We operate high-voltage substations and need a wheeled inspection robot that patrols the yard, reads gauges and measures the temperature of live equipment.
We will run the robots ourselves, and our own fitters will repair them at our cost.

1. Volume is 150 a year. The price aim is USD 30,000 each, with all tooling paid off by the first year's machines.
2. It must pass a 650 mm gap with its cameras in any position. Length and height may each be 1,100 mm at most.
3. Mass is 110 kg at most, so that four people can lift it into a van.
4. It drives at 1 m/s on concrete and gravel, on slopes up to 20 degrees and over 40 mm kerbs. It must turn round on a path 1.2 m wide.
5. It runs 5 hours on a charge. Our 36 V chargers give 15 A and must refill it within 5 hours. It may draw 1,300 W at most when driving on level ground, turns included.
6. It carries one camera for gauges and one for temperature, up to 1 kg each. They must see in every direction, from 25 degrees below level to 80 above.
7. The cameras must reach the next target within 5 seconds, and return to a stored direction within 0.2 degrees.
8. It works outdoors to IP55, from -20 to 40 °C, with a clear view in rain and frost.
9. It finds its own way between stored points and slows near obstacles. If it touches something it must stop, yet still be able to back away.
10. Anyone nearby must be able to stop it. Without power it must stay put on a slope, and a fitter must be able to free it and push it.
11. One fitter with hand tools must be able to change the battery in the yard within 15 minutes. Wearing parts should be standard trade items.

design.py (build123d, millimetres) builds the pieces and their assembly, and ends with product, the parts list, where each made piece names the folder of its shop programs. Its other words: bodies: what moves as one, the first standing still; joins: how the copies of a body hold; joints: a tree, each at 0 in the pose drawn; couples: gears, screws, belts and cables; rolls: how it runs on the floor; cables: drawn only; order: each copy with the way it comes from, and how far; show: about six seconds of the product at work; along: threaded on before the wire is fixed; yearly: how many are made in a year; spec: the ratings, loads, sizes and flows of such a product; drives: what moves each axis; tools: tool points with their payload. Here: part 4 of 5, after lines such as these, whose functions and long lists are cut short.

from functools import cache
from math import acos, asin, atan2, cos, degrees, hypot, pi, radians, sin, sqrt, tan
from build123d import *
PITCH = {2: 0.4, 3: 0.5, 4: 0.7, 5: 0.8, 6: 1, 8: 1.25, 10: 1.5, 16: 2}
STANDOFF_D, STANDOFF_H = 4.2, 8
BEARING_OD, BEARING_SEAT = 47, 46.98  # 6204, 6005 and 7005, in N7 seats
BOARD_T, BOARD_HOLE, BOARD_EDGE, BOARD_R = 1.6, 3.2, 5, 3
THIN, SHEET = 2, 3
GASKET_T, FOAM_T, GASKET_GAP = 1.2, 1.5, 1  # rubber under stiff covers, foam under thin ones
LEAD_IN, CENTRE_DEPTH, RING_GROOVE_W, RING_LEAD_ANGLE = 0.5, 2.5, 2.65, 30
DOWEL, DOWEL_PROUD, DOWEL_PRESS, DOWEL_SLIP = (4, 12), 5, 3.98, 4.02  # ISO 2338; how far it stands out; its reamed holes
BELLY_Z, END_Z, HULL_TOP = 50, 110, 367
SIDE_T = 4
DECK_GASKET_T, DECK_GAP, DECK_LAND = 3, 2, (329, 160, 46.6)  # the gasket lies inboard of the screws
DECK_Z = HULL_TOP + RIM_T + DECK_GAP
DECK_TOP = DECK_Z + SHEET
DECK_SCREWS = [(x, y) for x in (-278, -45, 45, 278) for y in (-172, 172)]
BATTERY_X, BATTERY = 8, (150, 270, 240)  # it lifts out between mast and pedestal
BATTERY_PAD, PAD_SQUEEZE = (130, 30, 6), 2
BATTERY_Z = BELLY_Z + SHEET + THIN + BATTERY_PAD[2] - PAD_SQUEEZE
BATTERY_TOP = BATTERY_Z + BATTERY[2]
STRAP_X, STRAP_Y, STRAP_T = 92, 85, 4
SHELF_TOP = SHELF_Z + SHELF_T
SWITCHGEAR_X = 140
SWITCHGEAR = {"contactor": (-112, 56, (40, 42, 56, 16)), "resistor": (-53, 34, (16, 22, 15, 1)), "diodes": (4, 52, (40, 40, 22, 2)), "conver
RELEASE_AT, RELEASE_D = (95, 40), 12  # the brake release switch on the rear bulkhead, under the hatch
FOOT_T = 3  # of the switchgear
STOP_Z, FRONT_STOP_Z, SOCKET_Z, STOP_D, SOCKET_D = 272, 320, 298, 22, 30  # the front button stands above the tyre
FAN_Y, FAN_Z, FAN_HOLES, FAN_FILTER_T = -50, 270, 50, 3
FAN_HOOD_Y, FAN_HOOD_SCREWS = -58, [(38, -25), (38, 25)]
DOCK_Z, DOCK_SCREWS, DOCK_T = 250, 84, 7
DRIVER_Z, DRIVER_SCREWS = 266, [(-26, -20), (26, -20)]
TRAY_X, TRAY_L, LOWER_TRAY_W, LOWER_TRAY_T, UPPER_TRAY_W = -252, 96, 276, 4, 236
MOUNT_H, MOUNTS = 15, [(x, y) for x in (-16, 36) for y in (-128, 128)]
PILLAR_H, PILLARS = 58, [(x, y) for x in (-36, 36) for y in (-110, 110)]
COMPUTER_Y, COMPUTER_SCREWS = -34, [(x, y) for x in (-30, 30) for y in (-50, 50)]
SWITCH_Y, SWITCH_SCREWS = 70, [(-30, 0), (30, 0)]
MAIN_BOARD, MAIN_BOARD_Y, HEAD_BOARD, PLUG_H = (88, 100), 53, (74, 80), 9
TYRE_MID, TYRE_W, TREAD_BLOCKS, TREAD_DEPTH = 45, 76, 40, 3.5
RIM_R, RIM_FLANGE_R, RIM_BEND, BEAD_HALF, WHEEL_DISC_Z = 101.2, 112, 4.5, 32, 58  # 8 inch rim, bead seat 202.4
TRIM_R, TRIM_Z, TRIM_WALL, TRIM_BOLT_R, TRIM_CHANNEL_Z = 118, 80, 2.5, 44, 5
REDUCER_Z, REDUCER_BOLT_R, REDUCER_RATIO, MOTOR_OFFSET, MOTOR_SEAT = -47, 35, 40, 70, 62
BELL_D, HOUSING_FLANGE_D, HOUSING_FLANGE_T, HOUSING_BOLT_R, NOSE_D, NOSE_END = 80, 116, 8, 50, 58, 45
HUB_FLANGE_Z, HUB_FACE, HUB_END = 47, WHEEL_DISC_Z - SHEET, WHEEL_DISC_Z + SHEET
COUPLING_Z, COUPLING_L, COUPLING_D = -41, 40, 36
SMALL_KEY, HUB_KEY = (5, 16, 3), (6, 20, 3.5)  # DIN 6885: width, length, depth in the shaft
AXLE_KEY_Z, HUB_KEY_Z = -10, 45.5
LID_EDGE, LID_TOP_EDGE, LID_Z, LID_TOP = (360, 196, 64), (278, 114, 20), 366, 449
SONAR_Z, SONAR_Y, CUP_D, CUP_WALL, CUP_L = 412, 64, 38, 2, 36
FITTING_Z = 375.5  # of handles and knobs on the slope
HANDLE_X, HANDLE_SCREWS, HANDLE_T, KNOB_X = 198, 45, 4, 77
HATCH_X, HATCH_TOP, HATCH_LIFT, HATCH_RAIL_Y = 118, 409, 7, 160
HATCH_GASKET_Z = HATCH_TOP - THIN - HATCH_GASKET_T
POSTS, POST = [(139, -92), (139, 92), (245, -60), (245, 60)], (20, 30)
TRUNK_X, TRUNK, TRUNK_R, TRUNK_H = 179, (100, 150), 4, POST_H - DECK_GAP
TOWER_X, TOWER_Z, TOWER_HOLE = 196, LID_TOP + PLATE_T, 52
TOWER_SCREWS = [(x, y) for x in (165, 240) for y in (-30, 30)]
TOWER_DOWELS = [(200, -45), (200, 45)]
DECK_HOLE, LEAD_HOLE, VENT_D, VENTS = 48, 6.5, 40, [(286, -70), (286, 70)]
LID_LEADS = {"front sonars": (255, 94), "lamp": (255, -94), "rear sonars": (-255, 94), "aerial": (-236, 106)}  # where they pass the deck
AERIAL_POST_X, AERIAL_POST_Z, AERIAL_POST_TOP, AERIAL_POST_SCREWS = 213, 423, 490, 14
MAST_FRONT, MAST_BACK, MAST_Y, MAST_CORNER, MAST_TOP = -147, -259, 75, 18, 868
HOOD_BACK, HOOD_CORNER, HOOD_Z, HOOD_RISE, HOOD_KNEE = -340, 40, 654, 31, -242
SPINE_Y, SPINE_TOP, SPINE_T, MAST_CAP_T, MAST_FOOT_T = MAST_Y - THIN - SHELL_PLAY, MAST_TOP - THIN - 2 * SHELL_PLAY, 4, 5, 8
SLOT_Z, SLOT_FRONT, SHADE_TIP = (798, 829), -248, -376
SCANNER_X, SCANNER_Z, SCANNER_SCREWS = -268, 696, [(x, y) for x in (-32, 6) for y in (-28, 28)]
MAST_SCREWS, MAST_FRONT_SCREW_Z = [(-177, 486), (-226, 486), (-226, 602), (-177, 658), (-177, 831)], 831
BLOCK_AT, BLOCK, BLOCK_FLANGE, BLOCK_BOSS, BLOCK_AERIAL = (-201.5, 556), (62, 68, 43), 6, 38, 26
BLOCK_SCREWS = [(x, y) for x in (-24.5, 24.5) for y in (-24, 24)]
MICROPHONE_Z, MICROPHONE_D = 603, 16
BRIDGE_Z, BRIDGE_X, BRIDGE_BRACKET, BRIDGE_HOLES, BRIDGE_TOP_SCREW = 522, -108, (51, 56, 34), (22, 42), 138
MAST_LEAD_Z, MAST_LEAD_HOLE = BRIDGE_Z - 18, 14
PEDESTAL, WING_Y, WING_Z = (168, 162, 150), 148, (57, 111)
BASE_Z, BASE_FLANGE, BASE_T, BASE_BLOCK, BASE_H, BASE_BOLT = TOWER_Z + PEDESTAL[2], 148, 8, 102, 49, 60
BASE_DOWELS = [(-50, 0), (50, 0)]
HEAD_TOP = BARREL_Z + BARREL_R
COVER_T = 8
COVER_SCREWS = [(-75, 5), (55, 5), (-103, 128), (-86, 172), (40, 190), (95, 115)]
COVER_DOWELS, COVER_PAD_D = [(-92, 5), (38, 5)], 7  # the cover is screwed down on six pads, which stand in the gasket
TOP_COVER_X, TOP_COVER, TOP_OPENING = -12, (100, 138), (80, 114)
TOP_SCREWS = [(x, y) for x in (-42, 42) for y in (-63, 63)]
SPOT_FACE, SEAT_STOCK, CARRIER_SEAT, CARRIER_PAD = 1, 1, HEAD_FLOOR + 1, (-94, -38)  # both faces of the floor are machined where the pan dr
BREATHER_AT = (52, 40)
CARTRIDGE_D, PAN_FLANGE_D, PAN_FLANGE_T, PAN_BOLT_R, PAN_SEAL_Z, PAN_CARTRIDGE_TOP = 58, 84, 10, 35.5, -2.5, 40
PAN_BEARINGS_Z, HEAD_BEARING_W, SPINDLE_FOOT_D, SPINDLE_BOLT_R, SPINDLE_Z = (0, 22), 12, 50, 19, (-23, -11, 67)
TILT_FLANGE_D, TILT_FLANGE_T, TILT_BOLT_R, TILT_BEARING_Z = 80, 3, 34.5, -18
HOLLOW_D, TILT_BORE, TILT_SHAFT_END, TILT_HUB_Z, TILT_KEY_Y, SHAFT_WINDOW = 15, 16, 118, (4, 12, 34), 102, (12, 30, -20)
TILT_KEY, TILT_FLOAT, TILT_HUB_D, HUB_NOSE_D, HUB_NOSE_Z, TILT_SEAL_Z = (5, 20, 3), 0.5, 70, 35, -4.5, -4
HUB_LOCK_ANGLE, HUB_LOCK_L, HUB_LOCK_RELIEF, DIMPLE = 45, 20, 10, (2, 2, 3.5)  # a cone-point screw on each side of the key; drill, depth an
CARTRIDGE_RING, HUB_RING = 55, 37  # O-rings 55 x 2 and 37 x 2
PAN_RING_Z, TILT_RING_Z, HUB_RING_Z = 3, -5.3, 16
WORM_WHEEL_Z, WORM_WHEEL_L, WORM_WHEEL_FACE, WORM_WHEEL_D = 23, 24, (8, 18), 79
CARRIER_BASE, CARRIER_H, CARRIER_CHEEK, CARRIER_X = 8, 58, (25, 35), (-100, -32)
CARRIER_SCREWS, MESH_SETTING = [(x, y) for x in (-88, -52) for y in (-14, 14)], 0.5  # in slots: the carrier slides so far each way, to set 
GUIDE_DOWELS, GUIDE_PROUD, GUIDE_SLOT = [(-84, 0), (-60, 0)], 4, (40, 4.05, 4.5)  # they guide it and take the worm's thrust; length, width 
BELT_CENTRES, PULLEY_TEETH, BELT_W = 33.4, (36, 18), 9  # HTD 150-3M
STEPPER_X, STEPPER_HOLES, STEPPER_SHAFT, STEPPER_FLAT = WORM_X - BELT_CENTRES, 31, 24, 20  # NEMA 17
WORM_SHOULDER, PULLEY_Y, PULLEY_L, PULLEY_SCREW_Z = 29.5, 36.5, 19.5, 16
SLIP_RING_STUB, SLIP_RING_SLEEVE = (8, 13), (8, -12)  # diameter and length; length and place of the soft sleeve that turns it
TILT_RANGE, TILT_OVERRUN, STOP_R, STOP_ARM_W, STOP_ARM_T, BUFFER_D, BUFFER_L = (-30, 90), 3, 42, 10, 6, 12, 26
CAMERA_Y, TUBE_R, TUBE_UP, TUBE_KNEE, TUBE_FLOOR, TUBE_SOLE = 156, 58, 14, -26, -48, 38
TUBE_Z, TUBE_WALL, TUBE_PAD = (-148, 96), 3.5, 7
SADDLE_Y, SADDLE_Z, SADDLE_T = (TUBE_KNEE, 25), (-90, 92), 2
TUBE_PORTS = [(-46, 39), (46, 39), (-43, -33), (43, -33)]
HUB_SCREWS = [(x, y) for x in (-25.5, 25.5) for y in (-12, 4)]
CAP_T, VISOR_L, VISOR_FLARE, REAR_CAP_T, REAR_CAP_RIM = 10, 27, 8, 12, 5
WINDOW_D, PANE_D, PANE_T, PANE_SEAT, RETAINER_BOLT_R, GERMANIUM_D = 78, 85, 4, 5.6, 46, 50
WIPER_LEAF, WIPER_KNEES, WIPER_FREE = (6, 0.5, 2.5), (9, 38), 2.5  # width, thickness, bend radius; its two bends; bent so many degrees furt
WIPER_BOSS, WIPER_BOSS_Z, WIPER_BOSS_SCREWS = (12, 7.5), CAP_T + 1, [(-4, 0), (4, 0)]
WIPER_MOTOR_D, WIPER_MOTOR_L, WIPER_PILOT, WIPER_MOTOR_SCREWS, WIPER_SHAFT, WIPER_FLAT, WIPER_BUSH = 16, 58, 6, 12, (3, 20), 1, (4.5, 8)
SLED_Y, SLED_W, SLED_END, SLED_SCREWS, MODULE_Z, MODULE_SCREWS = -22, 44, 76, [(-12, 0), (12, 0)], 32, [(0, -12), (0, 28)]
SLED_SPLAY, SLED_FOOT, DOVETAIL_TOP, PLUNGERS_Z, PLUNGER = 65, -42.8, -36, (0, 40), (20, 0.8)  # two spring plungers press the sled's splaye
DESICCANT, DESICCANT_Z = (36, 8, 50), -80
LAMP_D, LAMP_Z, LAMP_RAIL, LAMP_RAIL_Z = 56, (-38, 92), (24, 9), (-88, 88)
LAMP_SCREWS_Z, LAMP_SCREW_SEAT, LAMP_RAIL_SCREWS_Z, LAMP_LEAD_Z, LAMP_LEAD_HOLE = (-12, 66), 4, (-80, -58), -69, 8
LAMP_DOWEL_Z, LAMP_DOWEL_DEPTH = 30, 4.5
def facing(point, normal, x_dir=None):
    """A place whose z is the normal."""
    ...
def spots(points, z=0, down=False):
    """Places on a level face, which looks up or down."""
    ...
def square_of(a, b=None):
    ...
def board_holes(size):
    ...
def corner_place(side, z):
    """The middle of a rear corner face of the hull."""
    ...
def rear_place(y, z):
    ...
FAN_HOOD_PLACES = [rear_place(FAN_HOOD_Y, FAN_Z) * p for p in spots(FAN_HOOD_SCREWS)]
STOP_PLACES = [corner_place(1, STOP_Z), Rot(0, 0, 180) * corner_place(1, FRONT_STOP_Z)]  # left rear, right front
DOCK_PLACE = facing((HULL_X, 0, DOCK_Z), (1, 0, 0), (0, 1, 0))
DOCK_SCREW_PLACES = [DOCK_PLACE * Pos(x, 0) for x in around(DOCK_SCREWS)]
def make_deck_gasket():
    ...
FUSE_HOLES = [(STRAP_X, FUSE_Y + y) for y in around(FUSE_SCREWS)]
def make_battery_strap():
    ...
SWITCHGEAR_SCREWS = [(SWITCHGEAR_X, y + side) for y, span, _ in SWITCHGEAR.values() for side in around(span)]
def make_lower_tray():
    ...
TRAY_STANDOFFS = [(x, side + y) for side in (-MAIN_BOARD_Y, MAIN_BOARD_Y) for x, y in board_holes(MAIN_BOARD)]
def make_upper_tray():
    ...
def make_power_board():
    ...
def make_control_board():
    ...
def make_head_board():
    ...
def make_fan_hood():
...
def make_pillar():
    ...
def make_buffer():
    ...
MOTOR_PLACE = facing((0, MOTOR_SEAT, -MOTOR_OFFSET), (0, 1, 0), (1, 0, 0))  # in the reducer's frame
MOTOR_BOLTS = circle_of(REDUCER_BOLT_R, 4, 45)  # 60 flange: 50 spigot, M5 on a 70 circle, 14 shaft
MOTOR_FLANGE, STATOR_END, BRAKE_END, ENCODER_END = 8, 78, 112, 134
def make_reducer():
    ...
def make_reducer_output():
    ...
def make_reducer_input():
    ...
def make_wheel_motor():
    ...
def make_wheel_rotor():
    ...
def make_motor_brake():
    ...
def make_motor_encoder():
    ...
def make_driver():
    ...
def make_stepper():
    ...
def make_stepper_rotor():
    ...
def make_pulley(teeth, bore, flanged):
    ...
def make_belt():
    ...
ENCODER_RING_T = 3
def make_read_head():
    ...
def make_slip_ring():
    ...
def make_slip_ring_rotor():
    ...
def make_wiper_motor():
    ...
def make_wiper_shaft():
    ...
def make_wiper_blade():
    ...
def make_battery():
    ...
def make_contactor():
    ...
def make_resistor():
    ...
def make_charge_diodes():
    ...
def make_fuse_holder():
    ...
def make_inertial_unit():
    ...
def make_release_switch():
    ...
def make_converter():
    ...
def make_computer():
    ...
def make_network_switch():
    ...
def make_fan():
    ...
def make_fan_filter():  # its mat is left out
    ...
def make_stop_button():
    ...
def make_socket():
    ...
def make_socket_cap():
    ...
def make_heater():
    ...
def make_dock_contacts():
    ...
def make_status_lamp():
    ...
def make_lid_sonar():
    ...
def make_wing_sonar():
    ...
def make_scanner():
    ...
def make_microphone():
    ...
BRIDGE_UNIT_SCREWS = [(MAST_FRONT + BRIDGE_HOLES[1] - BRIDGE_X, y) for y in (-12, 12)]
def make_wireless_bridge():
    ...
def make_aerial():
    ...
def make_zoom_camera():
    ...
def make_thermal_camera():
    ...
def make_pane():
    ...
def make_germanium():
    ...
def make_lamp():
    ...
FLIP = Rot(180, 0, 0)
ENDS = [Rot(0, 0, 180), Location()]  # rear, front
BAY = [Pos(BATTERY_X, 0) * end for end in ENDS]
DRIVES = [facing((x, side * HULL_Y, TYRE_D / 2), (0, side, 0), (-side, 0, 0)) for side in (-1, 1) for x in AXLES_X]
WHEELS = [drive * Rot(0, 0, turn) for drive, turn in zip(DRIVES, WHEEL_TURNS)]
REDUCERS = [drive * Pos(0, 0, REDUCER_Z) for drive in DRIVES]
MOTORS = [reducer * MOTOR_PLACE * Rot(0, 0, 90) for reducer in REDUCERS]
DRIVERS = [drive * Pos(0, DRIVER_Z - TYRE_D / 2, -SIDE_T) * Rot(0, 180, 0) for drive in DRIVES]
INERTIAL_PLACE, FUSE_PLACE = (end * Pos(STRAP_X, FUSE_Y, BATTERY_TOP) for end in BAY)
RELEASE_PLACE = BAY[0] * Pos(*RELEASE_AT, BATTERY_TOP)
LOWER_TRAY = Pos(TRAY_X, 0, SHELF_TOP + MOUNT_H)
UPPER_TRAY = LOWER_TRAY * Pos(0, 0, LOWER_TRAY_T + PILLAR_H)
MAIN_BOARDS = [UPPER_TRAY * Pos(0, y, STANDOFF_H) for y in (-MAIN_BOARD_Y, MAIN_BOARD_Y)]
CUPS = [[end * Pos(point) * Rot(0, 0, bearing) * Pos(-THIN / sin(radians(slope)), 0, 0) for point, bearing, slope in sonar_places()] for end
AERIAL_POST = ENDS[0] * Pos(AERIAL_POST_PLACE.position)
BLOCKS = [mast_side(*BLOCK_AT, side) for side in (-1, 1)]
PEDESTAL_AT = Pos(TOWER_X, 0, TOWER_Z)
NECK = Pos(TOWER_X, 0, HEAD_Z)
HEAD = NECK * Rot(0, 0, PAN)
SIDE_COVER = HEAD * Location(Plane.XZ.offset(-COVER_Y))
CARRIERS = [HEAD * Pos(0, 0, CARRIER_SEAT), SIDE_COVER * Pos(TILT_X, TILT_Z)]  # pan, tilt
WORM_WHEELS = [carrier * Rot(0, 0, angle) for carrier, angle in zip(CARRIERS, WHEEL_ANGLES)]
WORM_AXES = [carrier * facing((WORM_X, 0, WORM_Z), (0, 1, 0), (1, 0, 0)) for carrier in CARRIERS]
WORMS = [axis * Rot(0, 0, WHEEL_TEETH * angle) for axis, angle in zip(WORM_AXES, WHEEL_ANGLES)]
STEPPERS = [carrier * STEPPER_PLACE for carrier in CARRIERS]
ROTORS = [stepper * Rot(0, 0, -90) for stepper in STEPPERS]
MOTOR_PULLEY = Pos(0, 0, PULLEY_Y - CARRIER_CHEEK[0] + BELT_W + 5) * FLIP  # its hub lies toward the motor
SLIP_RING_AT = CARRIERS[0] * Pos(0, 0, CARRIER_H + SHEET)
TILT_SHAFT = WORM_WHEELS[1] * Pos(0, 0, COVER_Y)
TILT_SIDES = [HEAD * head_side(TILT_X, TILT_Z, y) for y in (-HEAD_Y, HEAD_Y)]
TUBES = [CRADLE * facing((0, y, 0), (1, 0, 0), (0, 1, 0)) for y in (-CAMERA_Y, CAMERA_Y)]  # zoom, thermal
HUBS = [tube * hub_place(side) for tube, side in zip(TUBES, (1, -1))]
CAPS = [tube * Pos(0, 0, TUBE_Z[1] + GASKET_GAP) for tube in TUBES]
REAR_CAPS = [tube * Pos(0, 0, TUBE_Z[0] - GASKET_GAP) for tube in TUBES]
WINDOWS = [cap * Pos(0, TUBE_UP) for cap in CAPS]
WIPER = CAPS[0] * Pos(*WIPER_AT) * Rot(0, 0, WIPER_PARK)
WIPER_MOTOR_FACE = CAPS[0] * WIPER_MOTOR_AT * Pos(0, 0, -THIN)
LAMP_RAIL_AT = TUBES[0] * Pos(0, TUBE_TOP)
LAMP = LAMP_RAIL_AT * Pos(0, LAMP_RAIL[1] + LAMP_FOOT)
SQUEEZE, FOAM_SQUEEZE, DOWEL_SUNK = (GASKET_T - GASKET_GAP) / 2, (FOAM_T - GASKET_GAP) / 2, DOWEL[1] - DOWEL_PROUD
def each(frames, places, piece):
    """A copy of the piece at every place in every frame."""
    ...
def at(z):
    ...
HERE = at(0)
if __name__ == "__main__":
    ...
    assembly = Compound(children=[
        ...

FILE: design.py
        *each(WHEELS, [Pos(10 - HUB_KEY[2], 0, HUB_KEY_Z)], make_key(HUB_KEY)),  # Hub key
        *each(WHEELS, at(COUPLING_Z), make_coupling()),  # Coupling
        *each(WHEELS, [Pos(0, 0, COUPLING_Z) * p for p in COUPLING_SCREWS], make_cap_screw(5, 14)),  # Coupling screw
        *each(REDUCERS, HERE, make_reducer()),  # Reducer
        *each(WHEELS, at(REDUCER_Z), make_reducer_output()),  # Reducer output
        *each(MOTORS, HERE, make_reducer_input()),  # Reducer input
        *each(DRIVES, spots(MOTOR_BOLTS, HOUSING_FLANGE_T), make_cap_screw(5, 65)),  # Reducer screw
        *each(MOTORS, HERE, make_wheel_motor()),  # Wheel motor
        *each(MOTORS, HERE, make_wheel_rotor()),  # Wheel rotor
        *each(MOTORS, HERE, make_motor_brake()),  # Motor brake
        *each(MOTORS, HERE, make_motor_encoder()),  # Motor encoder
        *each(MOTORS, spots(MOTOR_BOLTS, MOTOR_FLANGE), make_cap_screw(5, 16)),  # Motor screw
        *each(DRIVERS, HERE, make_driver()),  # Servo driver
        *each(DRIVERS, spots(DRIVER_SCREWS, -SIDE_T, True), make_button_screw(4, 10)),  # Driver screw
        # wheels
        *each(WHEELS, HERE, make_hub()),  # Hub
        *each(WHEELS, at(HUB_END), make_ring(17, 30, 3)),  # Axle washer
        *each(WHEELS, at(HUB_END + 3), make_nut(16, 24, 14.8, 4.8)),  # Axle nut
        *each(WHEELS, [Pos(0, 0, WHEEL_DISC_Z) * FLIP], make_inner_rim()),  # Inner rim
        *each(WHEELS, at(WHEEL_DISC_Z), make_outer_rim()),  # Outer rim
        *each(WHEELS, at(TYRE_MID), make_tyre()),  # Tyre
        *each(WHEELS, spots(RIM_BOLTS, HUB_END), make_cap_screw(6, 14)),  # Rim bolt
        *each(WHEELS, spots(RIM_BOLTS, HUB_FACE, True), make_nut(6, 10, 5.2, 1.8)),  # Rim nut
        *each(WHEELS, spots(WHEEL_BOLTS, HUB_END), make_cap_screw(8, 14)),  # Wheel bolt
        *each(WHEELS, at(TRIM_Z), make_trim()),  # Trim
        *each(WHEELS, spots(TRIM_SCREWS, HUB_END + TRIM_WALL), make_cap_screw(3, 16)),  # Trim screw
        # electrics in the hull
        *each([Pos(BATTERY_X, y, BELLY_Z + SHEET + THIN - PAD_SQUEEZE / 2) for y in (-STRAP_Y, STRAP_Y)], HERE, make_battery_pad()),  # Battery pad
        Pos(BATTERY_X, 0, BATTERY_Z) * make_battery(),  # Battery-1
        *each([Pos(BATTERY_X, y, BATTERY_TOP) for y in (-STRAP_Y, STRAP_Y)], HERE, make_battery_strap()),  # Battery strap
        *each(BAY, spots([(STRAP_X, -STRAP_Y), (STRAP_X, STRAP_Y)], BATTERY_TOP + STRAP_T), make_cap_screw(5, 12)),  # Strap screw
        Pos(SWITCHGEAR_X, SWITCHGEAR["contactor"][0], SHELF_TOP) * make_contactor(),  # Contactor-1
        Pos(SWITCHGEAR_X, SWITCHGEAR["resistor"][0], SHELF_TOP) * make_resistor(),  # Precharge resistor-1
        Pos(SWITCHGEAR_X, SWITCHGEAR["diodes"][0], SHELF_TOP) * make_charge_diodes(),  # Charge diodes-1
        Pos(SWITCHGEAR_X, SWITCHGEAR["converter"][0], SHELF_TOP) * make_converter(),  # Converter-1
        *each(HERE, spots(SWITCHGEAR_SCREWS, SHELF_TOP + FOOT_T), make_cap_screw(4, 8)),  # Switchgear screw
        FUSE_PLACE * make_fuse_holder(),  # Main fuse-1
        *each(BAY[1:], spots(FUSE_HOLES, BATTERY_TOP + FOOT_T), make_cap_screw(4, 8)),  # Fuse screw
        INERTIAL_PLACE * make_inertial_unit(),  # Inertial unit-1
        *each(BAY[:1], spots(FUSE_HOLES, BATTERY_TOP + FOOT_T), make_cap_screw(4, 8)),  # Inertial unit screw
        RELEASE_PLACE * make_release_switch(),  # Release switch-1
        RELEASE_PLACE * Pos(0, 0, -SHEET) * FLIP * make_nut(RELEASE_D, 15, 3),  # Release switch nut-1
        *each([LOWER_TRAY], spots(MOUNTS, -MOUNT_H), make_mount()),  # Tray mount
        LOWER_TRAY * make_lower_tray(),  # Lower tray-1
        *each([LOWER_TRAY], spots(MOUNTS, LOWER_TRAY_T), make_cap_screw(4, 8)),  # Tray screw
        LOWER_TRAY * Pos(0, COMPUTER_Y, LOWER_TRAY_T) * make_computer(),  # Computer-1
        LOWER_TRAY * Pos(0, SWITCH_Y, LOWER_TRAY_T) * make_network_switch(),  # Network switch-1
        *each([LOWER_TRAY], spots([(x, COMPUTER_Y + y) for x, y in COMPUTER_SCREWS] + [(x, SWITCH_Y + y) for x, y in SWITCH_SCREWS], down=True), make_button_screw(4, 10)),  # Unit screw
        *each([LOWER_TRAY], spots(PILLARS, LOWER_TRAY_T), make_pillar()),  # Pillar
        UPPER_TRAY * make_upper_tray(),  # Upper tray-1
        *each([UPPER_TRAY], spots(PILLARS, THIN), make_button_screw(4, 8)),  # Pillar screw
        *each([UPPER_TRAY], spots(TRAY_STANDOFFS), make_ring(3, STANDOFF_D, STANDOFF_H)),  # Board standoff
        MAIN_BOARDS[0] * make_power_board(),  # Power board-1
        MAIN_BOARDS[1] * make_control_board(),  # Control board-1
        *each(MAIN_BOARDS, spots(board_holes(MAIN_BOARD), BOARD_T), make_button_screw(3, 6)),  # Board screw
        rear_place(FAN_Y, FAN_Z) * Pos(0, 0, -SHEET) * FLIP * make_fan(),  # Fan-1
        rear_place(FAN_Y, FAN_Z) * make_fan_filter(),  # Fan filter-1
        *each([rear_place(FAN_Y, FAN_Z)], spots(square_of(FAN_HOLES), FAN_FILTER_T), make_button_screw(4, 12)),  # Fan screw
        rear_place(FAN_HOOD_Y, FAN_Z) * make_fan_hood(),  # Fan hood-1
        *each(FAN_HOOD_PLACES, at(5), make_cap_screw(4, 10)),  # Fan hood screw
        *each(STOP_PLACES, HERE, make_stop_button()),  # Stop button
        *each(STOP_PLACES, [Pos(0, 0, -SHEET) * FLIP], make_nut(STOP_D, 27, 5)),  # Stop button nut
        corner_place(-1, SOCKET_Z) * make_socket(),  # Charging socket-1
        corner_place(-1, SOCKET_Z) * make_socket_cap(),  # Socket cap-1
        corner_place(-1, SOCKET_Z) * Pos(0, 0, -SHEET) * FLIP * make_nut(SOCKET_D, 36, 5),  # Socket nut-1
        DOCK_PLACE * make_dock_contacts(),  # Dock contacts-1
        *each(DOCK_SCREW_PLACES, at(DOCK_T), make_button_screw(4, 12)),  # Dock screw
        # deck and lid
        Pos(0, 0, DECK_Z - (DECK_GAP + DECK_GASKET_T) / 2) * make_deck_gasket(),  # Deck gasket-1
        *each(HERE, spots(DECK_SCREWS, DECK_Z - DECK_GAP), make_ring(5.3, 15, DECK_GAP)),  # Deck spacer

        Pos(0, 0, DECK_Z) * make_deck(),  # Deck-1
        *each(HERE, spots(VENTS, DECK_TOP), make_vent()),  # Vent
        *each(HERE, spots(VENTS, DECK_Z, True), make_nut(VENT_D, 46, 5)),  # Vent nut
        *each(HERE, spots(DECK_SCREWS, DECK_TOP), make_clinch_nut(5)),  # Deck nut
        *each(HERE, spots(DECK_SCREWS, HULL_TOP, True), make_button_screw(5, 12)),  # Deck screw
        *each(ENDS, HERE, make_hatch_rail()),  # Hatch rail
        *each(ENDS, at(DECK_TOP), make_coaming()),  # Coaming
        *each(ENDS, [p * Pos(0, 0, -THIN) * FLIP for p in KNOB_PLACES], make_clinch_nut(5)),  # Knob nut
        *each(ENDS, [slope_place(0, 1, FITTING_Z) * Pos(0, 0, -HATCH_SEAL_SINK)], make_hatch_seal()),  # Hatch seal
        Location() * make_hatch(),  # Hatch-1
        Pos(0, 0, HATCH_GASKET_Z) * make_hatch_gasket(),  # Hatch gasket-1
        *each(ENDS, [p * Pos(0, 0, HATCH_LIFT) for p in KNOB_PLACES], make_knob()),  # Knob
        *each(ENDS, [Pos(TRUNK_X, 0, DECK_TOP)], make_trunk()),  # Trunk
        *each(ENDS, [Pos(TRUNK_X, 0, LID_TOP - SHEET - DECK_GASKET_T)], make_trunk_gasket()),  # Trunk gasket
        *each(ENDS, [Pos(TOWER_X, 0, DECK_TOP)], make_deck_collar()),  # Deck collar
        *each(ENDS, spots(POSTS, DECK_TOP), make_post()),  # Post
        *each(ENDS, spots(POSTS, DECK_Z, True), make_button_screw(6, 16)),  # Post foot screw
        *each(ENDS, spots(POSTS, TOWER_Z), make_flat_screw(6, 25)),  # Post head screw
        ENDS[0] * make_rear_skirt(),  # Rear skirt-1
        Location() * make_front_skirt(),  # Front skirt-1
        *each(ENDS, at(LID_TOP - SHEET), make_crown()),  # Crown
        *each(ENDS, at(LID_TOP), make_tower_plate()),  # Tower plate
        *each(ENDS, spots(TOWER_DOWELS, TOWER_Z - DOWEL_SUNK), make_dowel()),  # Tower dowel
        *each(ENDS, spots(TOWER_SCREWS, LID_TOP - SHEET, True), make_cap_screw(6, 20)),  # Tower screw
        *each(CUPS[0][:3] + CUPS[1][:3], HERE, make_end_cup()),  # End cup
        *each(CUPS[0][3:] + CUPS[1][3:], HERE, make_corner_cup()),  # Corner cup
        *each(CUPS[0] + CUPS[1], [facing((-CUP_L, 0, 0), (1, 0, 0))], make_lid_sonar()),  # Lid sonar
        *each(ENDS, HANDLE_PLACES, make_handle()),  # Handle
        *each(ENDS, [Pos(x, 0) * ENDS[y > 0] for x, y in LUG_SCREWS], make_handle_lug()),  # Handle lug
        *each(ENDS, spots(LUG_SCREWS, DECK_Z, True), make_button_screw(6, 16)),  # Lug screw
        *each(ENDS, [p * Pos(0, 0, HANDLE_T) for p in HANDLE_HOLES], make_button_screw(5, 14)),  # Handle screw
        STATUS_PLACE * make_status_lamp(),  # Status lamp-1
        STATUS_PLACE * Pos(0, 0, -THIN) * FLIP * make_nut(12, 15, 3),  # Status lamp nut-1
        AERIAL_POST * make_aerial_post(),  # Aerial post-1
        *each([ENDS[0] * AERIAL_POST_PLACE * Pos(0, 0, -THIN) * FLIP, *BLOCKS, *spots(LID_LEADS.values(), DECK_TOP)], HERE, make_bush(3, LEAD_HOLE, 8)),  # Lead bush
        *each([ENDS[0] * AERIAL_POST_PLACE], spots([(-AERIAL_POST_SCREWS, 0), (AERIAL_POST_SCREWS, 0)], -THIN, True), make_button_screw(4, 12)),  # Aerial post screw
        # mast
        Pos(0, 0, TOWER_Z) * make_mast_foot(),  # Mast foot-1
        Location() * make_mast_spine(),  # Mast spine-1
        Pos(0, 0, SCANNER_Z - SHEET) * make_scanner_shelf(),  # Scanner shelf-1
        Pos(0, 0, SPINE_TOP) * make_spine_cap(),  # Spine cap-1
        Pos(MAST_FRONT, 0, BRIDGE_Z) * make_bridge_bracket(),  # Bridge bracket-1
        MAST_LEAD_PLACE * make_grommet(10.5, MAST_LEAD_HOLE, SPINE_T),  # Mast grommet-1
        Pos(-TOWER_X, 0, TOWER_Z + MAST_FOOT_T) * make_cable_entry(),  # Cable entry-1
        Location() * make_mast_column(),  # Mast column-1
        Location() * make_mast_hood(),  # Mast hood-1
        Location() * make_hood_top(),  # Hood top-1
        Pos(HOOD_KNEE, 0, HOOD_Z + 0.7) * Rot(0, HOOD_SLOPE, 0) * make_hood_floor(),  # Hood floor-1
        Pos(0, 0, MAST_TOP) * make_mast_cap(),  # Mast cap-1
        *each(at(SLOT_Z[0]) + at(SLOT_Z[1] - THIN), HERE, make_shade()),  # Shade
        *each(HERE, [*[mast_side(x, z, side) for side in (-1, 1) for x, z in MAST_SCREWS], MAST_FRONT_SCREW], make_button_screw(4, 8)),  # Mast screw
        Pos(SCANNER_X, 0, SCANNER_Z) * make_scanner(),  # Laser scanner-1
        *each([Pos(SCANNER_X, 0, SCANNER_Z)], spots(SCANNER_SCREWS, -SHEET, True), make_button_screw(5, 10)),  # Scanner screw
        MICROPHONE_PLACE * make_microphone(),  # Microphone-1
        MICROPHONE_PLACE * Pos(0, 0, -THIN) * FLIP * make_nut(MICROPHONE_D, 20, 4),  # Microphone nut-1
        Pos(BRIDGE_X, 0, BRIDGE_Z) * make_wireless_bridge(),  # Wireless bridge-1
        *each(HERE, [*[Pos(BRIDGE_X, 0, BRIDGE_Z) * p for p in spots(BRIDGE_UNIT_SCREWS, -SHEET, True)], BRIDGE_TOP_PLACE], make_button_screw(4, 10)),  # Wireless bridge screw
        *each(BLOCKS, HERE, make_aerial_block()),  # Aerial block
        *each(BLOCKS, spots(BLOCK_SCREWS, BLOCK_FLANGE), make_button_screw(4, 14)),  # Block screw
        *each([*[b * facing((0, BLOCK[1] / 2, BLOCK_AERIAL), (0, 1, 0)) for b in BLOCKS], AERIAL_POST * Pos(0, AERIAL_POST_Y, AERIAL_POST_H)], HERE, make_aerial()),  # Aerial
        # pedestal
        PEDESTAL_AT * make_pedestal(),  # Pedestal-1
        PEDESTAL_AT * Location(Plane.YZ.offset(PEDESTAL_BACK - GASKET_GAP - FOAM_SQUEEZE)) * make_pedestal_gasket(),  # Pedestal gasket-1
        PEDESTAL_AT * Location(Plane.YZ.offset(PEDESTAL_BACK - GASKET_GAP - THIN)) * make_pedestal_cover(),  # Pedestal cover-1
        *each([PEDESTAL_AT], [p * Pos(0, 0, GASKET_GAP + THIN) for p in PEDESTAL_COVER_PLACES], make_button_screw(4, 10)),  # Pedestal screw
        *each([PEDESTAL_AT], PEDESTAL_SONAR_PLACES, make_wing_sonar()),  # Wing sonar
        *each([PEDESTAL_AT], spots(BASE_DOWELS, PEDESTAL[2] - DOWEL_SUNK), make_dowel()),  # Base dowel
        Pos(TOWER_X, 0, BASE_Z) * make_head_base(),  # Head base-1
        *each([Pos(TOWER_X, 0, BASE_Z)], spots(square_of(2 * BASE_BOLT), BASE_T), make_cap_screw(8, 20)),  # Base bolt
        # pan axis
        NECK * make_spindle(),  # Spindle-1
        *each([Pos(TOWER_X, 0, BASE_Z)], spots(SPINDLE_DOWEL, SPINDLE_SEAT - DOWEL_SUNK), make_dowel()),  # Spindle dowel
        *each([Pos(TOWER_X, 0, BASE_Z)], spots(SPINDLE_SCREWS, BASE_H - BASE_ROOF, True), make_cap_screw(5, 16)),  # Spindle screw
        HEAD * make_pan_cartridge(),  # Pan cartridge-1
        *each([HEAD * Pos(0, 0, PAN_RING_Z), *[side * Pos(0, 0, TILT_RING_Z) for side in TILT_SIDES]], at(RING_GROOVE_W / 2), make_o_ring(CARTRIDGE_RING, 2)),  # Cartridge seal
        *each([HEAD], spots(PAN_SCREWS, 4.5 - PAN_FLANGE_T, True), make_cap_screw(4, 14)),  # Pan cartridge screw
        *each([HEAD], [Pos(0, 0, z) for z in PAN_BEARINGS_Z], make_race(32.1, BEARING_OD, HEAD_BEARING_W)),  # Pan bearing outer ring
        *each([NECK], [Pos(0, 0, z) for z in PAN_BEARINGS_Z], make_race(25, 32, HEAD_BEARING_W)),  # Pan bearing inner ring
        HEAD * Pos(0, 0, HEAD_BEARING_W) * make_pan_spacer(),  # Pan spacer-1
        NECK * Pos(0, 0, PAN_NUT_Z) * make_lock_nut(),  # Lock nut-1
        SLIP_RING_AT * make_slip_ring(),  # Slip ring-1
        SLIP_RING_AT * make_slip_ring_rotor(),  # Slip ring rotor-1
        SLIP_RING_AT * Pos(0, 0, SLIP_RING_SLEEVE[1]) * make_ring(SLIP_RING_STUB[0], HOLLOW_D, SLIP_RING_SLEEVE[0]),  # Slip ring sleeve-1
        *each(CARRIERS[:1], spots(SLIP_RING_HOLES, CARRIER_H + SHEET + THIN), make_button_screw(3, 5)),  # Slip ring screw
        # head
        HEAD * make_head_housing(),  # Head housing-1
        *each([HEAD], spots([BREATHER_AT], -SPOT_FACE, True), make_breather()),  # Breather
        *each([HEAD], [head_side(x, z, HOUSING_END - DOWEL_SUNK) for x, z in COVER_DOWELS], make_dowel()),  # Cover dowel
        SIDE_COVER * Pos(0, 0, -SQUEEZE) * make_side_gasket(),  # Side gasket-1
        SIDE_COVER * make_side_cover(),  # Side cover-1
        *each([SIDE_COVER], spots(COVER_SCREWS, -COVER_T, True), make_flat_screw(4, 20)),  # Side cover screw
        HEAD * Pos(TOP_COVER_X, 0, HEAD_TOP - FOAM_SQUEEZE) * make_top_gasket(),  # Top gasket-1
        HEAD * Pos(TOP_COVER_X, 0, HEAD_TOP + GASKET_GAP) * make_top_cover(),  # Top cover-1
        *each([HEAD * Pos(TOP_COVER_X, 0, HEAD_TOP + GASKET_GAP)], spots(TOP_SCREWS, SHEET), make_button_screw(3, 8)),  # Top cover screw
        HEAD * HEAD_BOARD_PLACE * make_head_board(),  # Head board-1
        *each([HEAD * HEAD_BOARD_PLACE], spots(board_holes(HEAD_BOARD), BOARD_T), make_button_screw(3, 6)),  # Head board screw
        # the two worm drives
        *each(CARRIERS, HERE, make_carrier()),  # Carrier
        *each(CARRIERS, spots(GUIDE_DOWELS, GUIDE_PROUD - DOWEL[1]), make_dowel()),  # Carrier dowel
        *each([CARRIERS[0] * Pos(0, 0, -CARRIER_SEAT - SPOT_FACE), CARRIERS[1] * Pos(0, 0, -COVER_T)], spots(CARRIER_SCREWS, down=True), make_button_screw(4, 20)),  # Carrier screw
        *each(WORM_WHEELS, at(WORM_WHEEL_Z), make_worm_wheel()),  # Worm wheel
        NECK * Pos(12.5 - SMALL_KEY[2], 0, PAN_KEY_Z) * make_key(SMALL_KEY),  # Pan key-1
        *each([TILT_SHAFT], [Pos(12.5 - TILT_KEY[2], 0, z) for z in (TILT_WHEEL_KEY_Z, TILT_KEY_Y, -TILT_KEY_Y)], make_key(TILT_KEY)),  # Tilt key
        *each(WORM_WHEELS, at(WORM_WHEEL_Z + WORM_WHEEL_FACE[1]), make_race(40.1, 60, ENCODER_RING_T)),  # Encoder ring
        *each(WORMS, HERE, make_worm()),  # Worm
        *each(WORM_AXES, [Pos(0, 0, WORM_SHOULDER), FLIP * Pos(0, 0, WORM_SHOULDER)], make_flanged_outer_ring()),  # Worm bearing outer ring
        *each(WORM_AXES, [Pos(0, 0, WORM_SHOULDER), FLIP * Pos(0, 0, WORM_SHOULDER)], make_race(8, 12.5, 7)),  # Worm bearing inner ring
        *each(WORMS, [FLIP * Pos(0, 0, PULLEY_Y)], make_nut(8, 13, 4)),  # Worm nut
        *each(WORMS, at(PULLEY_Y), make_pulley(PULLEY_TEETH[0], 8, False)),  # Worm pulley
        *each(WORMS, at(WORM_NUT_Z), make_nut(8, 13, 6.8, 2.4)),  # Pulley nut
        *each(WORMS, [facing((WORM_FLAT + 5, 0, PULLEY_Y + PULLEY_SCREW_Z), (1, 0, 0))], make_set_screw(3, 5)),  # Worm pulley screw
        *each(STEPPERS, HERE, make_stepper()),  # Head motor
        *each(ROTORS, HERE, make_stepper_rotor()),  # Head rotor
        *each(STEPPERS, spots(square_of(STEPPER_HOLES), STEPPER_SEAT), make_cap_screw(3, 8)),  # Head motor screw
        *each(ROTORS, [MOTOR_PULLEY], make_pulley(PULLEY_TEETH[1], 5, True)),  # Motor pulley
        *each(ROTORS, [MOTOR_PULLEY * facing((7, 0, PULLEY_SCREW_Z), (1, 0, 0))], make_set_screw(3, 5)),  # Motor pulley screw
        *each(WORM_AXES, at(PULLEY_Y + 2.5), make_belt()),  # Belt
        *each(CARRIERS, at(CARRIER_H), make_encoder_bridge()),  # Encoder bridge
        *each(CARRIERS, at(CARRIER_H), make_read_head()),  # Read head
        *each(CARRIERS, spots(BRIDGE_SCREWS + READ_HEAD_HOLES, CARRIER_H + SHEET), make_button_screw(3, 8)),  # Encoder screw
        # tilt axis
        *each(TILT_SIDES, HERE, make_tilt_cartridge()),  # Tilt cartridge
        *each(TILT_SIDES, spots(TILT_SCREWS, TILT_FLANGE_T), make_flat_screw(4, 10)),  # Tilt cartridge screw
        *each(TILT_SIDES, at(TILT_BEARING_Z), make_race(32.1, BEARING_OD, HEAD_BEARING_W)),  # Tilt bearing outer ring
        *each(TILT_SIDES, at(TILT_BEARING_Z), make_race(25, 32, HEAD_BEARING_W)),  # Tilt bearing inner ring
        *each(TILT_SIDES, at(TILT_SEAL_Z), make_lip_seal(HUB_NOSE_D, BEARING_OD)),  # Tilt seal
        TILT_SHAFT * make_tilt_shaft(),  # Tilt shaft-1
        TILT_SHAFT * Pos(0, 0, -SHAFT_WINDOW[2]) * make_shaft_grommet(),  # Shaft grommet-1
        TILT_SHAFT * Pos(0, 0, -TILT_SHOULDER) * make_tilt_spacer(),  # Tilt spacer-1
        TILT_SHAFT * Pos(0, 0, SHAFT_CLIP_Z) * FLIP * make_shaft_circlip(),  # Shaft circlip-1
        WORM_WHEELS[1] * Pos(0, 0, WORM_WHEEL_Z - STOP_ARM_T) * make_stop_arm(),  # Stop arm-1
        *each(CARRIERS[1:], spots(BUFFERS), make_buffer()),  # Buffer
        # cameras
        *each(HUBS, HERE, make_tilt_hub()),  # Tilt hub
        *each(HUBS, at(HUB_RING_Z + RING_GROOVE_W / 2), make_o_ring(HUB_RING, 2)),  # Hub seal
        *each(HUBS, spots(HUB_SCREWS, TILT_HUB_Z[0], True), make_flat_screw(5, 20)),  # Tilt hub screw
        *each(HUBS, [p * Pos(0, 0, -HUB_LOCK_SUNK) for p in HUB_LOCKS], make_cone_screw(4, HUB_LOCK_L)),  # Hub set screw
        *each([HUBS[0] * Pos(0, 0, TILT_HUB_Z[1]), HUBS[1] * Pos(0, 0, TILT_HUB_Z[1] + SADDLE_T) * Rot(0, 180, 0)], HERE, make_saddle()),  # Saddle
        TUBES[0] * make_zoom_tube(),  # Zoom tube-1
        TUBES[1] * make_thermal_tube(),  # Thermal tube-1
        *each(TUBES, [Pos(0, 0, z - SQUEEZE) for z in (TUBE_Z[1], TUBE_Z[0] - GASKET_GAP)], make_tube_gasket()),  # Tube gasket
        CAPS[0] * make_zoom_cap(),  # Zoom cap-1
        CAPS[1] * make_thermal_cap(),  # Thermal cap-1
        *each(CAPS, spots(TUBE_PORTS, CAP_T - 3.5), make_cap_screw(3, 16)),  # Front cap screw
        *each(REAR_CAPS, HERE, make_rear_cap()),  # Rear cap
        *each(REAR_CAPS, spots(TUBE_PORTS, 5.5 - REAR_CAP_T, True), make_cap_screw(3, 16)),  # Rear cap screw
        *each(WINDOWS, at((PANE_T + PANE_SEAT) / 2), make_o_ring(PANE_D - 4, 2)),  # Window seal
        WINDOWS[0] * make_pane(),  # Glass window-1
        WINDOWS[1] * make_bezel(),  # Bezel-1
        WINDOWS[1] * Pos(0, 0, CAP_T - 2 - GERMANIUM_T) * make_germanium(),  # Germanium window-1
        *each(WINDOWS, HERE, make_heater()),  # Window heater
        *each(WINDOWS, at(-THIN), make_retainer()),  # Retainer
        *each(CAPS, spots(RETAINER_SCREWS, -THIN, True), make_button_screw(3, 6)),  # Retainer screw
        *each(TUBES, HERE, make_sled()),  # Sled
        *each(TUBES, [p * Pos(0, 0, -THIN) * FLIP for p in PLUNGER_PLACES], make_clinch_nut(6)),  # Sled nut
        *each(TUBES, [p * Pos(0, 0, TUBE_FLOOR + TUBE_WALL + sum(PLUNGER) - SLED_Y) for p in PLUNGER_PLACES], make_plunger()),  # Plunger
        *each(TUBES, [Pos(0, SLED_Y, DESICCANT_Z)], make_desiccant()),  # Desiccant
        *each(REAR_CAPS, spots(SLED_SCREWS, THIN), make_button_screw(4, 8)),  # Sled screw
        TUBES[0] * Pos(0, 0, MODULE_Z) * make_zoom_camera(),  # Zoom camera-1
        TUBES[1] * Pos(0, 0, MODULE_Z) * make_thermal_camera(),  # Thermal camera-1
        *each(TUBES, [facing((x, SLED_Y - THIN, MODULE_Z + z), (0, -1, 0)) for x, z in MODULE_SCREWS], make_button_screw(4, 8)),  # Camera screw
        LAMP_RAIL_AT * make_lamp_rail(),  # Lamp rail-1
        LAMP_RAIL_AT * facing((0, -4, LAMP_DOWEL_Z), (0, 1, 0)) * make_dowel(),  # Lamp dowel-1
        LAMP * make_lamp(),  # Lamp-1

        LAMP_RAIL_AT * facing((0, LAMP_RAIL[1], LAMP_LEAD_Z), (0, 1, 0)) * make_bush(5, LAMP_LEAD_HOLE, LAMP_RAIL[1] + TUBE_PAD),  # Lamp bush-1
        *each([LAMP_RAIL_AT], [facing((0, LAMP_SCREW_SEAT, z), (0, -1, 0)) for z in LAMP_SCREWS_Z], make_button_screw(4, 12)),  # Lamp screw
        *each([LAMP_RAIL_AT], [facing((0, LAMP_RAIL[1], z), (0, 1, 0)) for z in LAMP_RAIL_SCREWS_Z], make_flat_screw(4, 16)),  # Lamp rail screw
        WIPER_MOTOR_FACE * make_wiper_motor(),  # Wiper motor-1
        *each([WIPER_MOTOR_FACE], spots(WIPER_MOTOR_HOLES, THIN), make_cap_screw(2, 5)),  # Wiper motor screw
        WIPER * Pos(0, 0, (CAP_T - WIPER_BUSH[1]) / 2) * make_o_ring(WIPER_SHAFT[0], 1),  # Wiper seal-1
        WIPER * Pos(0, 0, CAP_T - WIPER_BUSH[1]) * make_ring(WIPER_SHAFT[0] + 0.06, *WIPER_BUSH),  # Wiper bush-1
        WIPER * Pos(0, 0, -THIN) * make_wiper_shaft(),  # Wiper shaft-1
        WIPER * Pos(0, 0, WIPER_BOSS_Z) * make_wiper_boss(),  # Wiper boss-1
        WIPER * radial(WIPER_FLAT + 4, -90, WIPER_BOSS_Z + WIPER_LOCK_Z) * make_set_screw(3, 4),  # Wiper set screw-1
        WIPER * make_wiper_arm(),  # Wiper arm-1
        WIPER * Pos(0, 0, BLADE_BACK) * make_wiper_blade(),  # Wiper blade-1
        *each([WIPER], spots(WIPER_BOSS_SCREWS, WIPER_ARM_Z + WIPER_LEAF[1]), make_cap_screw(2, 4)),  # Wiper arm screw
    ])


# ================================================================ product
def copies(name, *numbers):
    return [f"{name}-{n}" for n in numbers or (1,)]


def nth(name, k, count=1):
    """The k-th set of count copies."""
    return copies(name, *range((k - 1) * count + 1, k * count + 1))


def way(frame, vector=(0, 0, 1)):
    return [round(v, 5) for v in (frame * Pos(vector)).position - frame.position]


def point(frame, x=0, y=0, z=0):
    return [round(v, 3) for v in (frame * Pos(x, y, z)).position]


UP, DOWN, AHEAD, BEHIND, LEFT, RIGHT = (0, 0, 1), (0, 0, -1), (1, 0, 0), (-1, 0, 0), (0, 1, 0), (0, -1, 0)


def put(names, direction=None, travel=40, frame=Location()):
    step = {"put": copies(names) if isinstance(names, str) and names[0] != "@" else [names] if isinstance(names, str) else names}
    return {**step, "from": way(frame, direction), "travel": travel} if direction else step


def put_by(names, moves, frame=Location()):
    return {**put(names), "path": [way(frame, move) for move in moves]}


def group(name, *steps):
    return {"group": name, "steps": list(steps)}


def bearing(name, k):
    return [f"{name} outer ring-{k}", f"{name} inner ring-{k}"]


def made(material, finish, *names):
    return {name: {"folder": name.lower().replace(" ", "_"), "material": material, "finish": finish} for name in names}


def standard(size, *names, finish="stainless steel"):
    return {name: {"bought": size, "finish": finish} for name in names}


def unit(name, finish, grams, *threads, **more):
    return {"bought": name, "finish": finish, "grams": grams, **({"threads": [t for some in threads for t in some]} if threads else {}), **more}


def thread(places, d, depth, male=False, pitch=None):
    return [{"male": male, "d": d, "pitch": pitch or PITCH[d], "from": point(p), "to": point(p, z=-depth)} for p in places]


def panel_nut(d, pitch, height, grams):
    return unit(f"panel nut M{d}x{pitch}", "nickel", grams, thread(at(height), d, height, pitch=pitch))


SHEET_ALLOY, BAR_ALLOY, CAST_ALLOY = "aluminium 5052-H32", "aluminium 6061-T6", "aluminium A356"
BLACK, BLUE, IVORY, GREY = "#16181d paint", "#1f4f9a paint", "#d3d8cb paint", "#b9c1c2 paint"
REDUCER = "right-angle planetary reducer, frame 60, 40:1"
MOTOR = "servo motor 36 V 400 W 3000 rpm with encoder and 0.75 N m spring brake"
STEPPER = "stepper motor NEMA 17, 24 V 1.2 A, 0.45 N m, shaft 5 x 24 with flat"
SLIP_RING = "capsule slip ring, 2 x 5 A, two 100 Mbit Ethernet lines and RS-485"
WIPER_MOTOR = "planetary gear motor 16 mm, 24 V 2 W, 20 rpm, with Hall encoder, shaft 3 x 20 with flat"
SOCKET = "sealed charging socket with cap, 60 V 20 A"

pieces = {
    **made(SHEET_ALLOY, BLACK, "Floor", "Side plate", "Rear wall", "Front wall", "Bulkhead", "Battery tray", "Rear shelf", "Front shelf", "Rim frame", "Bumper bracket", "Rear bumper plate",
           "Front bumper plate", "Inner rim", "Outer rim", "Mast foot", "Mast spine", "Scanner shelf", "Spine cap", "Bridge bracket", "Mast column", "Mast hood", "Hood top", "Hood floor", "Mast cap", "Shade"),
    **made(SHEET_ALLOY, BLUE, "Deck", "Hatch rail", "Coaming", "Hatch", "Rear skirt", "Front skirt", "Crown"),
    **made(SHEET_ALLOY, "aluminium", "Battery strap", "Lower tray", "Upper tray", "Sled", "Retainer"),
    **made(SHEET_ALLOY, GREY, "Pedestal cover"),
    **made(SHEET_ALLOY, IVORY, "Top cover", "Saddle"),
    **made("aluminium 6063-T6", BLACK, "Bumper rail", "Trunk"),
    **made("aluminium 6063-T6", BLUE, "End cup", "Corner cup"),
    **made("aluminium 6063-T6", IVORY, "Zoom tube", "Thermal tube"),
    **made(BAR_ALLOY, "aluminium", "Axle housing", "Post", "Tower plate", "Carrier"),
    **made(BAR_ALLOY, BLACK, "Aerial block", "Aerial post", "Handle lug", "Bezel"),
    **made(BAR_ALLOY, IVORY, "Side cover", "Rear cap", "Pan cartridge", "Tilt cartridge", "Tilt hub", "Lamp rail"),
    **made(CAST_ALLOY, GREY, "Pedestal"),
    **made(CAST_ALLOY, IVORY, "Head base", "Head housing", "Zoom cap", "Thermal cap"),
    **made("alloy steel 42CrMo4", "zinc steel", "Axle"),
    **made("alloy steel 42CrMo4", "steel", "Worm"),
    **made("structural steel S355", "zinc steel", "Stop arm"),
    **made("steel C45", "zinc steel", "Coupling", "Hub"),
    **made("stainless steel 303", "stainless steel", "Spindle", "Tilt shaft", "Pan spacer", "Tilt spacer", "Wiper boss"),
    **made("stainless steel 304", "stainless steel", "Encoder bridge"),
    "Wiper arm": {"folder": "wiper_arm", "material": "stainless spring steel 301", "finish": "stainless steel", "flexible": True},
    **made("stainless steel 304", "chrome", "Handle"),
    **made("ABS", "#e4e8ee paint", "Trim"),
    **made("PA12", "#16181d plastic", "Fan hood"),
    **made("rubber EPDM", "black rubber", "Side gasket", "Tube gasket"),
    **made("foam", "black foam", "Hatch seal", "Hatch gasket", "Deck gasket", "Pedestal gasket", "Top gasket", "Trunk gasket"),
    **made("FR4", "green", "Power board", "Control board", "Head board"),
    **standard("ISO4762 M2x4", "Wiper arm screw"),
    **standard("ISO4762 M2x5", "Wiper motor screw"),
    **standard("ISO4762 M3x8", "Head motor screw"),
    **standard("ISO4762 M3x16", "Front cap screw", "Rear cap screw"),
    **standard("ISO4762 M3x16", "Trim screw", finish="blackened steel"),
    **standard("ISO4762 M4x8", "Switchgear screw", "Fuse screw", "Inertial unit screw", "Tray screw"),
    **standard("ISO4762 M4x10", "Fan hood screw", finish="blackened steel"),
    **standard("ISO4762 M4x14", "Pan cartridge screw"),
    **standard("ISO4762 M5x12", "Strap screw"),
    **standard("ISO4762 M5x14", "Coupling screw", finish="blackened steel"),
    **standard("ISO4762 M5x16", "Motor screw", "Spindle screw"),
    **standard("ISO4762 M5x65", "Reducer screw"),
    **standard("ISO4762 M6x14", "Rim bolt", finish="blackened steel"),
    **standard("ISO4762 M6x16", "Housing screw"),
    **standard("ISO4762 M6x20", "Tower screw"),
    **standard("ISO4762 M8x14", "Wheel bolt"),
    **standard("ISO4762 M8x20", "Base bolt"),
    **standard("ISO7380 M3x5", "Slip ring screw"),
    **standard("ISO7380 M3x6", "Board screw", "Head board screw", "Retainer screw"),
    **standard("ISO7380 M3x8", "Top cover screw", "Encoder screw"),
    **standard("ISO7380 M4x8", "Pillar screw", "Sled screw", "Camera screw", "Mast screw"),
    **standard("ISO7380 M4x10", "Driver screw", "Unit screw", "Wireless bridge screw", "Pedestal screw"),
    **standard("ISO7380 M4x12", "Fan screw", "Dock screw", "Aerial post screw", "Lamp screw"),
    **standard("ISO7380 M4x14", "Block screw"),
    **standard("ISO7380 M4x20", "Carrier screw"),
    **standard("ISO7380 M5x10", "Scanner screw"),
    **standard("ISO7380 M5x12", "Deck screw"),
    **standard("ISO7380 M5x14", "Handle screw"),
    **standard("ISO7380 M6x16", "Post foot screw", "Lug screw"),
    **standard("ISO10642 M4x10", "Tilt cartridge screw"),
    **standard("ISO10642 M4x16", "Lamp rail screw"),
    **standard("ISO10642 M4x20", "Side cover screw"),
    **standard("ISO10642 M5x20", "Tilt hub screw"),
    **standard("ISO10642 M6x25", "Post head screw"),
    **standard("ISO4026 M3x4", "Wiper set screw"),
    **standard("ISO4026 M3x5", "Worm pulley screw", "Motor pulley screw"),
    **standard("ISO2338 4x12", "Lamp dowel", "Tower dowel", "Base dowel", "Spindle dowel", "Cover dowel", "Carrier dowel"),
    **standard("CLINCH M4", "Wall nut", "Fuse nut", "Inertial unit nut"),
    **standard("CLINCH M5", "Strap nut", "Deck nut", "Knob nut"),
    **standard("CLINCH M6", "Housing nut", "Sled nut"),
    **standard("STUD M5x15", "Bumper stud", finish=BLACK),
    **standard("STANDOFF M3x8", "Board standoff"),
    **standard("ISO7040 M5", "Bumper nut"),
    **standard("ISO7040 M6", "Rim nut"),
    **standard("ISO7040 M8", "Pulley nut"),
    **standard("ISO7040 M16", "Axle nut"),
    **standard("ISO7089 M16", "Axle washer"),
    **standard("ISO4035 M8", "Worm nut"),
    **standard("BEARING 6204", "Wheel bearing outer ring", "Wheel bearing inner ring", finish="steel"),
    **standard("BEARING 6005", "Tilt bearing outer ring", "Tilt bearing inner ring", finish="steel"),
    **standard("ORING 3x1", "Wiper seal", finish="black rubber"),
    **standard("ORING 37x2", "Hub seal", finish="black rubber"),
    **standard("ORING 55x2", "Cartridge seal", finish="black rubber"),
    **standard("ORING 77x2", "Housing seal", finish="black rubber"),
    **standard("ORING 81x2", "Window seal", finish="black rubber"),
    "Pan bearing outer ring": unit("angular contact ball bearing 7005", "steel", 50),
    "Pan bearing inner ring": unit("angular contact ball bearing 7005", "steel", 28),
    "Worm wheel": unit("throated worm wheel CuSn12, module 1.25, 60 teeth, for a right-hand single-start worm, bore 25 H7 with keyway", "bronze", 427, material="phosphor bronze"),
    "Worm bearing outer ring": unit("flanged ball bearing F608", "steel", 9),
    "Worm bearing inner ring": unit("flanged ball bearing F608", "steel", 4),
    "Circlip": unit("circlip DIN 472 47x1.75", "blackened steel", 7, material="spring steel"),
    "Shaft circlip": unit("circlip DIN 471 25x1.2", "blackened steel", 2, material="spring steel"),
    "Hub set screw": unit("cone-point set screw ISO 4027 M4x20", "stainless steel", 1.7, thread(HERE, 4, HUB_LOCK_L - 1.5, True)),
    "Plunger": unit("spring plunger M6x20 with plastic pin and thread lock, 40 N", "stainless steel", 3, thread(HERE, 6, PLUNGER[0], True)),
    "Wiper bush": unit("polymer plain bush 3x4.5x8", "dark grey plastic", 0.1),
    "Lip seal": unit("shaft seal 30x47x7", "black rubber", 12, material="rubber NBR"),
    "Tilt seal": unit("shaft seal 35x47x7", "black rubber", 9, material="rubber NBR"),
    "Coupling key": unit("parallel key DIN 6885 A 5x5x16", "steel", 3),
    "Pan key": unit("parallel key DIN 6885 A 5x5x16", "steel", 3),
    "Tilt key": unit("parallel key DIN 6885 A 5x5x20", "steel", 4),
    "Hub key": unit("parallel key DIN 6885 A 6x6x20", "steel", 5),
    "Lock nut": unit("bearing lock nut KM5", "steel", 30, thread(at(7), 25, 7, pitch=1.5)),
    "Knob": unit("five-lobe star knob 40, M5x12", "black plastic", 20, thread(HERE, 5, 12, True)),
    "Tray mount": unit("rubber mount 15x15, M4 male and female", "black rubber", 8, thread(HERE, 4, 6, True), thread(at(MOUNT_H), 4, 6.5)),
    "Pillar": unit("hexagon spacer M4x58, male and female", "nickel", 18, thread(HERE, 4, 6, True), thread(at(PILLAR_H), 4, 10)),
    "Buffer": unit("rubber-sleeved steel stop post 12x26, M6", "black rubber", 18, thread(HERE, 6, COVER_T, True)),
    "Deck spacer": unit("washer DIN 7349 5.3x15x2", "stainless steel", 2.4),
    "Battery pad": unit("self-adhesive cellular EPDM strip 30x6, 130 long", "black foam", 3.5, material="foam"),
    "Vent": unit("filter vent M40x1.5, IP55", "black plastic", 16, thread(HERE, VENT_D, 10, True, 1.5)),
    "Breather": unit("membrane breather M8, IP68", "light grey plastic", 1.5, thread(HERE, 8, 8, True)),
    "Desiccant": unit("self-adhesive molecular sieve desiccant pack, 10 g", "white plastic", 11),
    "Deck collar": unit("rubber grommet with upstand 40 x 48 for 3 mm sheet", "black rubber", 10, material="rubber EPDM"),
    "Slip ring sleeve": unit("silicone sponge tube 8 x 15, 8 long", "black foam", 0.3, material="foam"),
    "Vent nut": panel_nut(VENT_D, 1.5, 5, 24),
    "Grommet": unit("rubber grommet 4 x 10.5 for 3 mm sheet", "black rubber", 0.7, material="rubber EPDM"),
    "Mast grommet": unit("rubber grommet 10.5 x 14 for 4 mm sheet", "black rubber", 0.9, material="rubber EPDM"),
    "Shaft grommet": unit("oval rubber grommet 30 x 12", "black rubber", 1.1, material="rubber EPDM"),
    "Cable entry": unit("rubber cable entry plate for a 52 hole, 4 ways", "black rubber", 20, material="rubber EPDM"),
    "Lead bush": unit("rubber cable bush 3 x 6.5, 8 long", "black rubber", 0.4, material="rubber EPDM"),
    "Lamp bush": unit("rubber cable bush 5 x 8, 16 long", "black rubber", 0.8, material="rubber EPDM"),
    "Stop button nut": panel_nut(STOP_D, 1.5, 5, 10),
    "Socket nut": panel_nut(SOCKET_D, 1.5, 5, 16),
    "Microphone nut": panel_nut(MICROPHONE_D, 1.5, 4, 4.5),
    "Status lamp nut": panel_nut(12, 1, 3, 2),
    "Release switch nut": panel_nut(RELEASE_D, 1, 3, 2),
    "Tyre": unit("pneumatic tyre 80/60-8 with inner tube and bent valve, block tread", "black rubber", 1250, material="rubber NR"),
    "Safety edge": unit("pressure-sensitive safety edge 27x24, 500 long, normally closed, 24 V 1 A", "black rubber", 240, material="rubber EPDM"),
    "Reducer": unit(REDUCER, "aluminium", 1150, thread(spots(MOTOR_BOLTS), 5, 12), thread([MOTOR_PLACE * p for p in spots(MOTOR_BOLTS)], 5, 12)),
    "Reducer output": unit(REDUCER, "steel", 450),
    "Reducer input": unit(REDUCER, "steel", 150),
    "Wheel motor": unit(MOTOR, "black paint", 800),
    "Wheel rotor": unit(MOTOR, "steel", 400),
    "Motor brake": unit(MOTOR, "dark grey paint", 350),
    "Motor encoder": unit(MOTOR, "red plastic", 60),
    "Servo driver": unit("servo driver 24-48 V, 15 A, 30 A peak, CAN, with 24 V logic supply, brake output, safe torque off and limit inputs", "dark grey paint", 300, thread(spots(DRIVER_SCREWS, down=True), 4, 8)),
    "Head motor": unit(STEPPER, "black paint", 270, thread(spots(square_of(STEPPER_HOLES)), 3, 4.5)),
    "Head rotor": unit(STEPPER, "steel", 80),
    "Worm pulley": unit("toothed pulley HTD 3M, 36 teeth, no flanges, bore 8", "aluminium", 30, thread([facing((8.5, 0, PULLEY_SCREW_Z), AHEAD)], 3, 4.5)),
    "Motor pulley": unit("toothed pulley HTD 3M, 18 teeth, flanged, bore 5", "aluminium", 9, thread([facing((7, 0, PULLEY_SCREW_Z), AHEAD)], 3, 4.5)),
    "Belt": unit("toothed belt HTD 150-3M-9", "black rubber", 4, material="rubber CR"),
    "Encoder ring": unit("magnetic pole ring 40x60x3", "dark grey", 25),
    "Read head": unit("absolute magnetic read head 5 V, 16 bit", "black plastic", 10, thread(spots(READ_HEAD_HOLES), 3, 8)),
    "Slip ring": unit(SLIP_RING, "black plastic", 35),
    "Slip ring rotor": unit(SLIP_RING, "brass", 15),
    "Wiper motor": unit(WIPER_MOTOR, "nickel", 52, thread(spots(WIPER_MOTOR_HOLES), 2, 4)),
    "Wiper shaft": unit(WIPER_MOTOR, "stainless steel", 2),
    "Wiper blade": unit("wiper rubber with flexing lip and steel spine, 60 long", "black rubber", 1, material="rubber EPDM"),
    "Battery": unit("LiFePO4 battery pack 36 V 50 Ah, 100 A peak, with main switch, protection circuit, thermistor and heater", "dark grey paint", 18000),
    "Contactor": unit("DC contactor 100 A with mirror contact, coil 24 V", "black plastic", 200),
    "Precharge resistor": unit("aluminium-housed resistor 100 ohm 25 W", "aluminium", 15),
    "Charge diodes": unit("dual ideal diode module 60 V 20 A", "aluminium", 60),
    "Release switch": unit("key switch 12 mm, 1 NC and 1 NO, 24 V 1 A", "nickel", 15, thread(HERE, RELEASE_D, 14, True, 1)),
    "Main fuse": unit("fuse block with three blade fuses, 60 A maxi, 20 A and 15 A, 58 V", "red plastic", 60),
    "Inertial unit": unit("six-axis inertial unit, USB, 5 V 0.3 W", "aluminium", 35),
    "Converter": unit("DC-DC converter 36 V to 24 V 10 A", "aluminium", 380),
    "Computer": unit("fanless computer 24 V 35 W", "dark grey paint", 900, thread(spots(COMPUTER_SCREWS, down=True), 4, 8)),
    "Network switch": unit("Ethernet switch, 5 ports, 24 V 3 W, with a 24 V PoE output of 15 W", "blue paint", 220, thread(spots(SWITCH_SCREWS, down=True), 4, 8)),
    "Fan": unit("fan 60x60x15, 24 V 2 W", "black plastic", 45, thread(spots(square_of(FAN_HOLES)), 4, -15)),
    "Fan filter": unit("filter guard 60x60 with mat, IP55", "black plastic", 7),
    "Stop button": unit("latching emergency stop button 22 mm, 2 NC, 24 V 3 A", "red plastic", 60, thread(HERE, STOP_D, 16, True, 1.5)),
    "Charging socket": unit(SOCKET, "chrome", 62, thread(HERE, SOCKET_D, 16, True, 1.5)),
    "Socket cap": unit(SOCKET, "black plastic", 8),
    "Dock contacts": unit("two-pole docking contact plate 60 V 20 A", "copper", 120),
    "Status lamp": unit("panel lamp 12 mm, 24 V 0.5 W", "black plastic", 8, thread(HERE, 12, 12, True, 1)),
    "Lid sonar": unit("ultrasonic range sensor 34 mm, 24 V 0.3 W, RS-485", "black plastic", 25),
    "Wing sonar": unit("ultrasonic range sensor 24 mm, 24 V 0.3 W, RS-485", "light grey plastic", 18),
    "Laser scanner": unit("outdoor 2D laser scanner 24 V 12 W, Ethernet", "black paint", 1100, thread(spots(SCANNER_SCREWS, down=True), 5, 9)),
    "Microphone": unit("weatherproof USB pickup microphone 5 V 0.5 W", "#a9b8ac paint", 70, thread(HERE, MICROPHONE_D, 12, True, 1.5)),
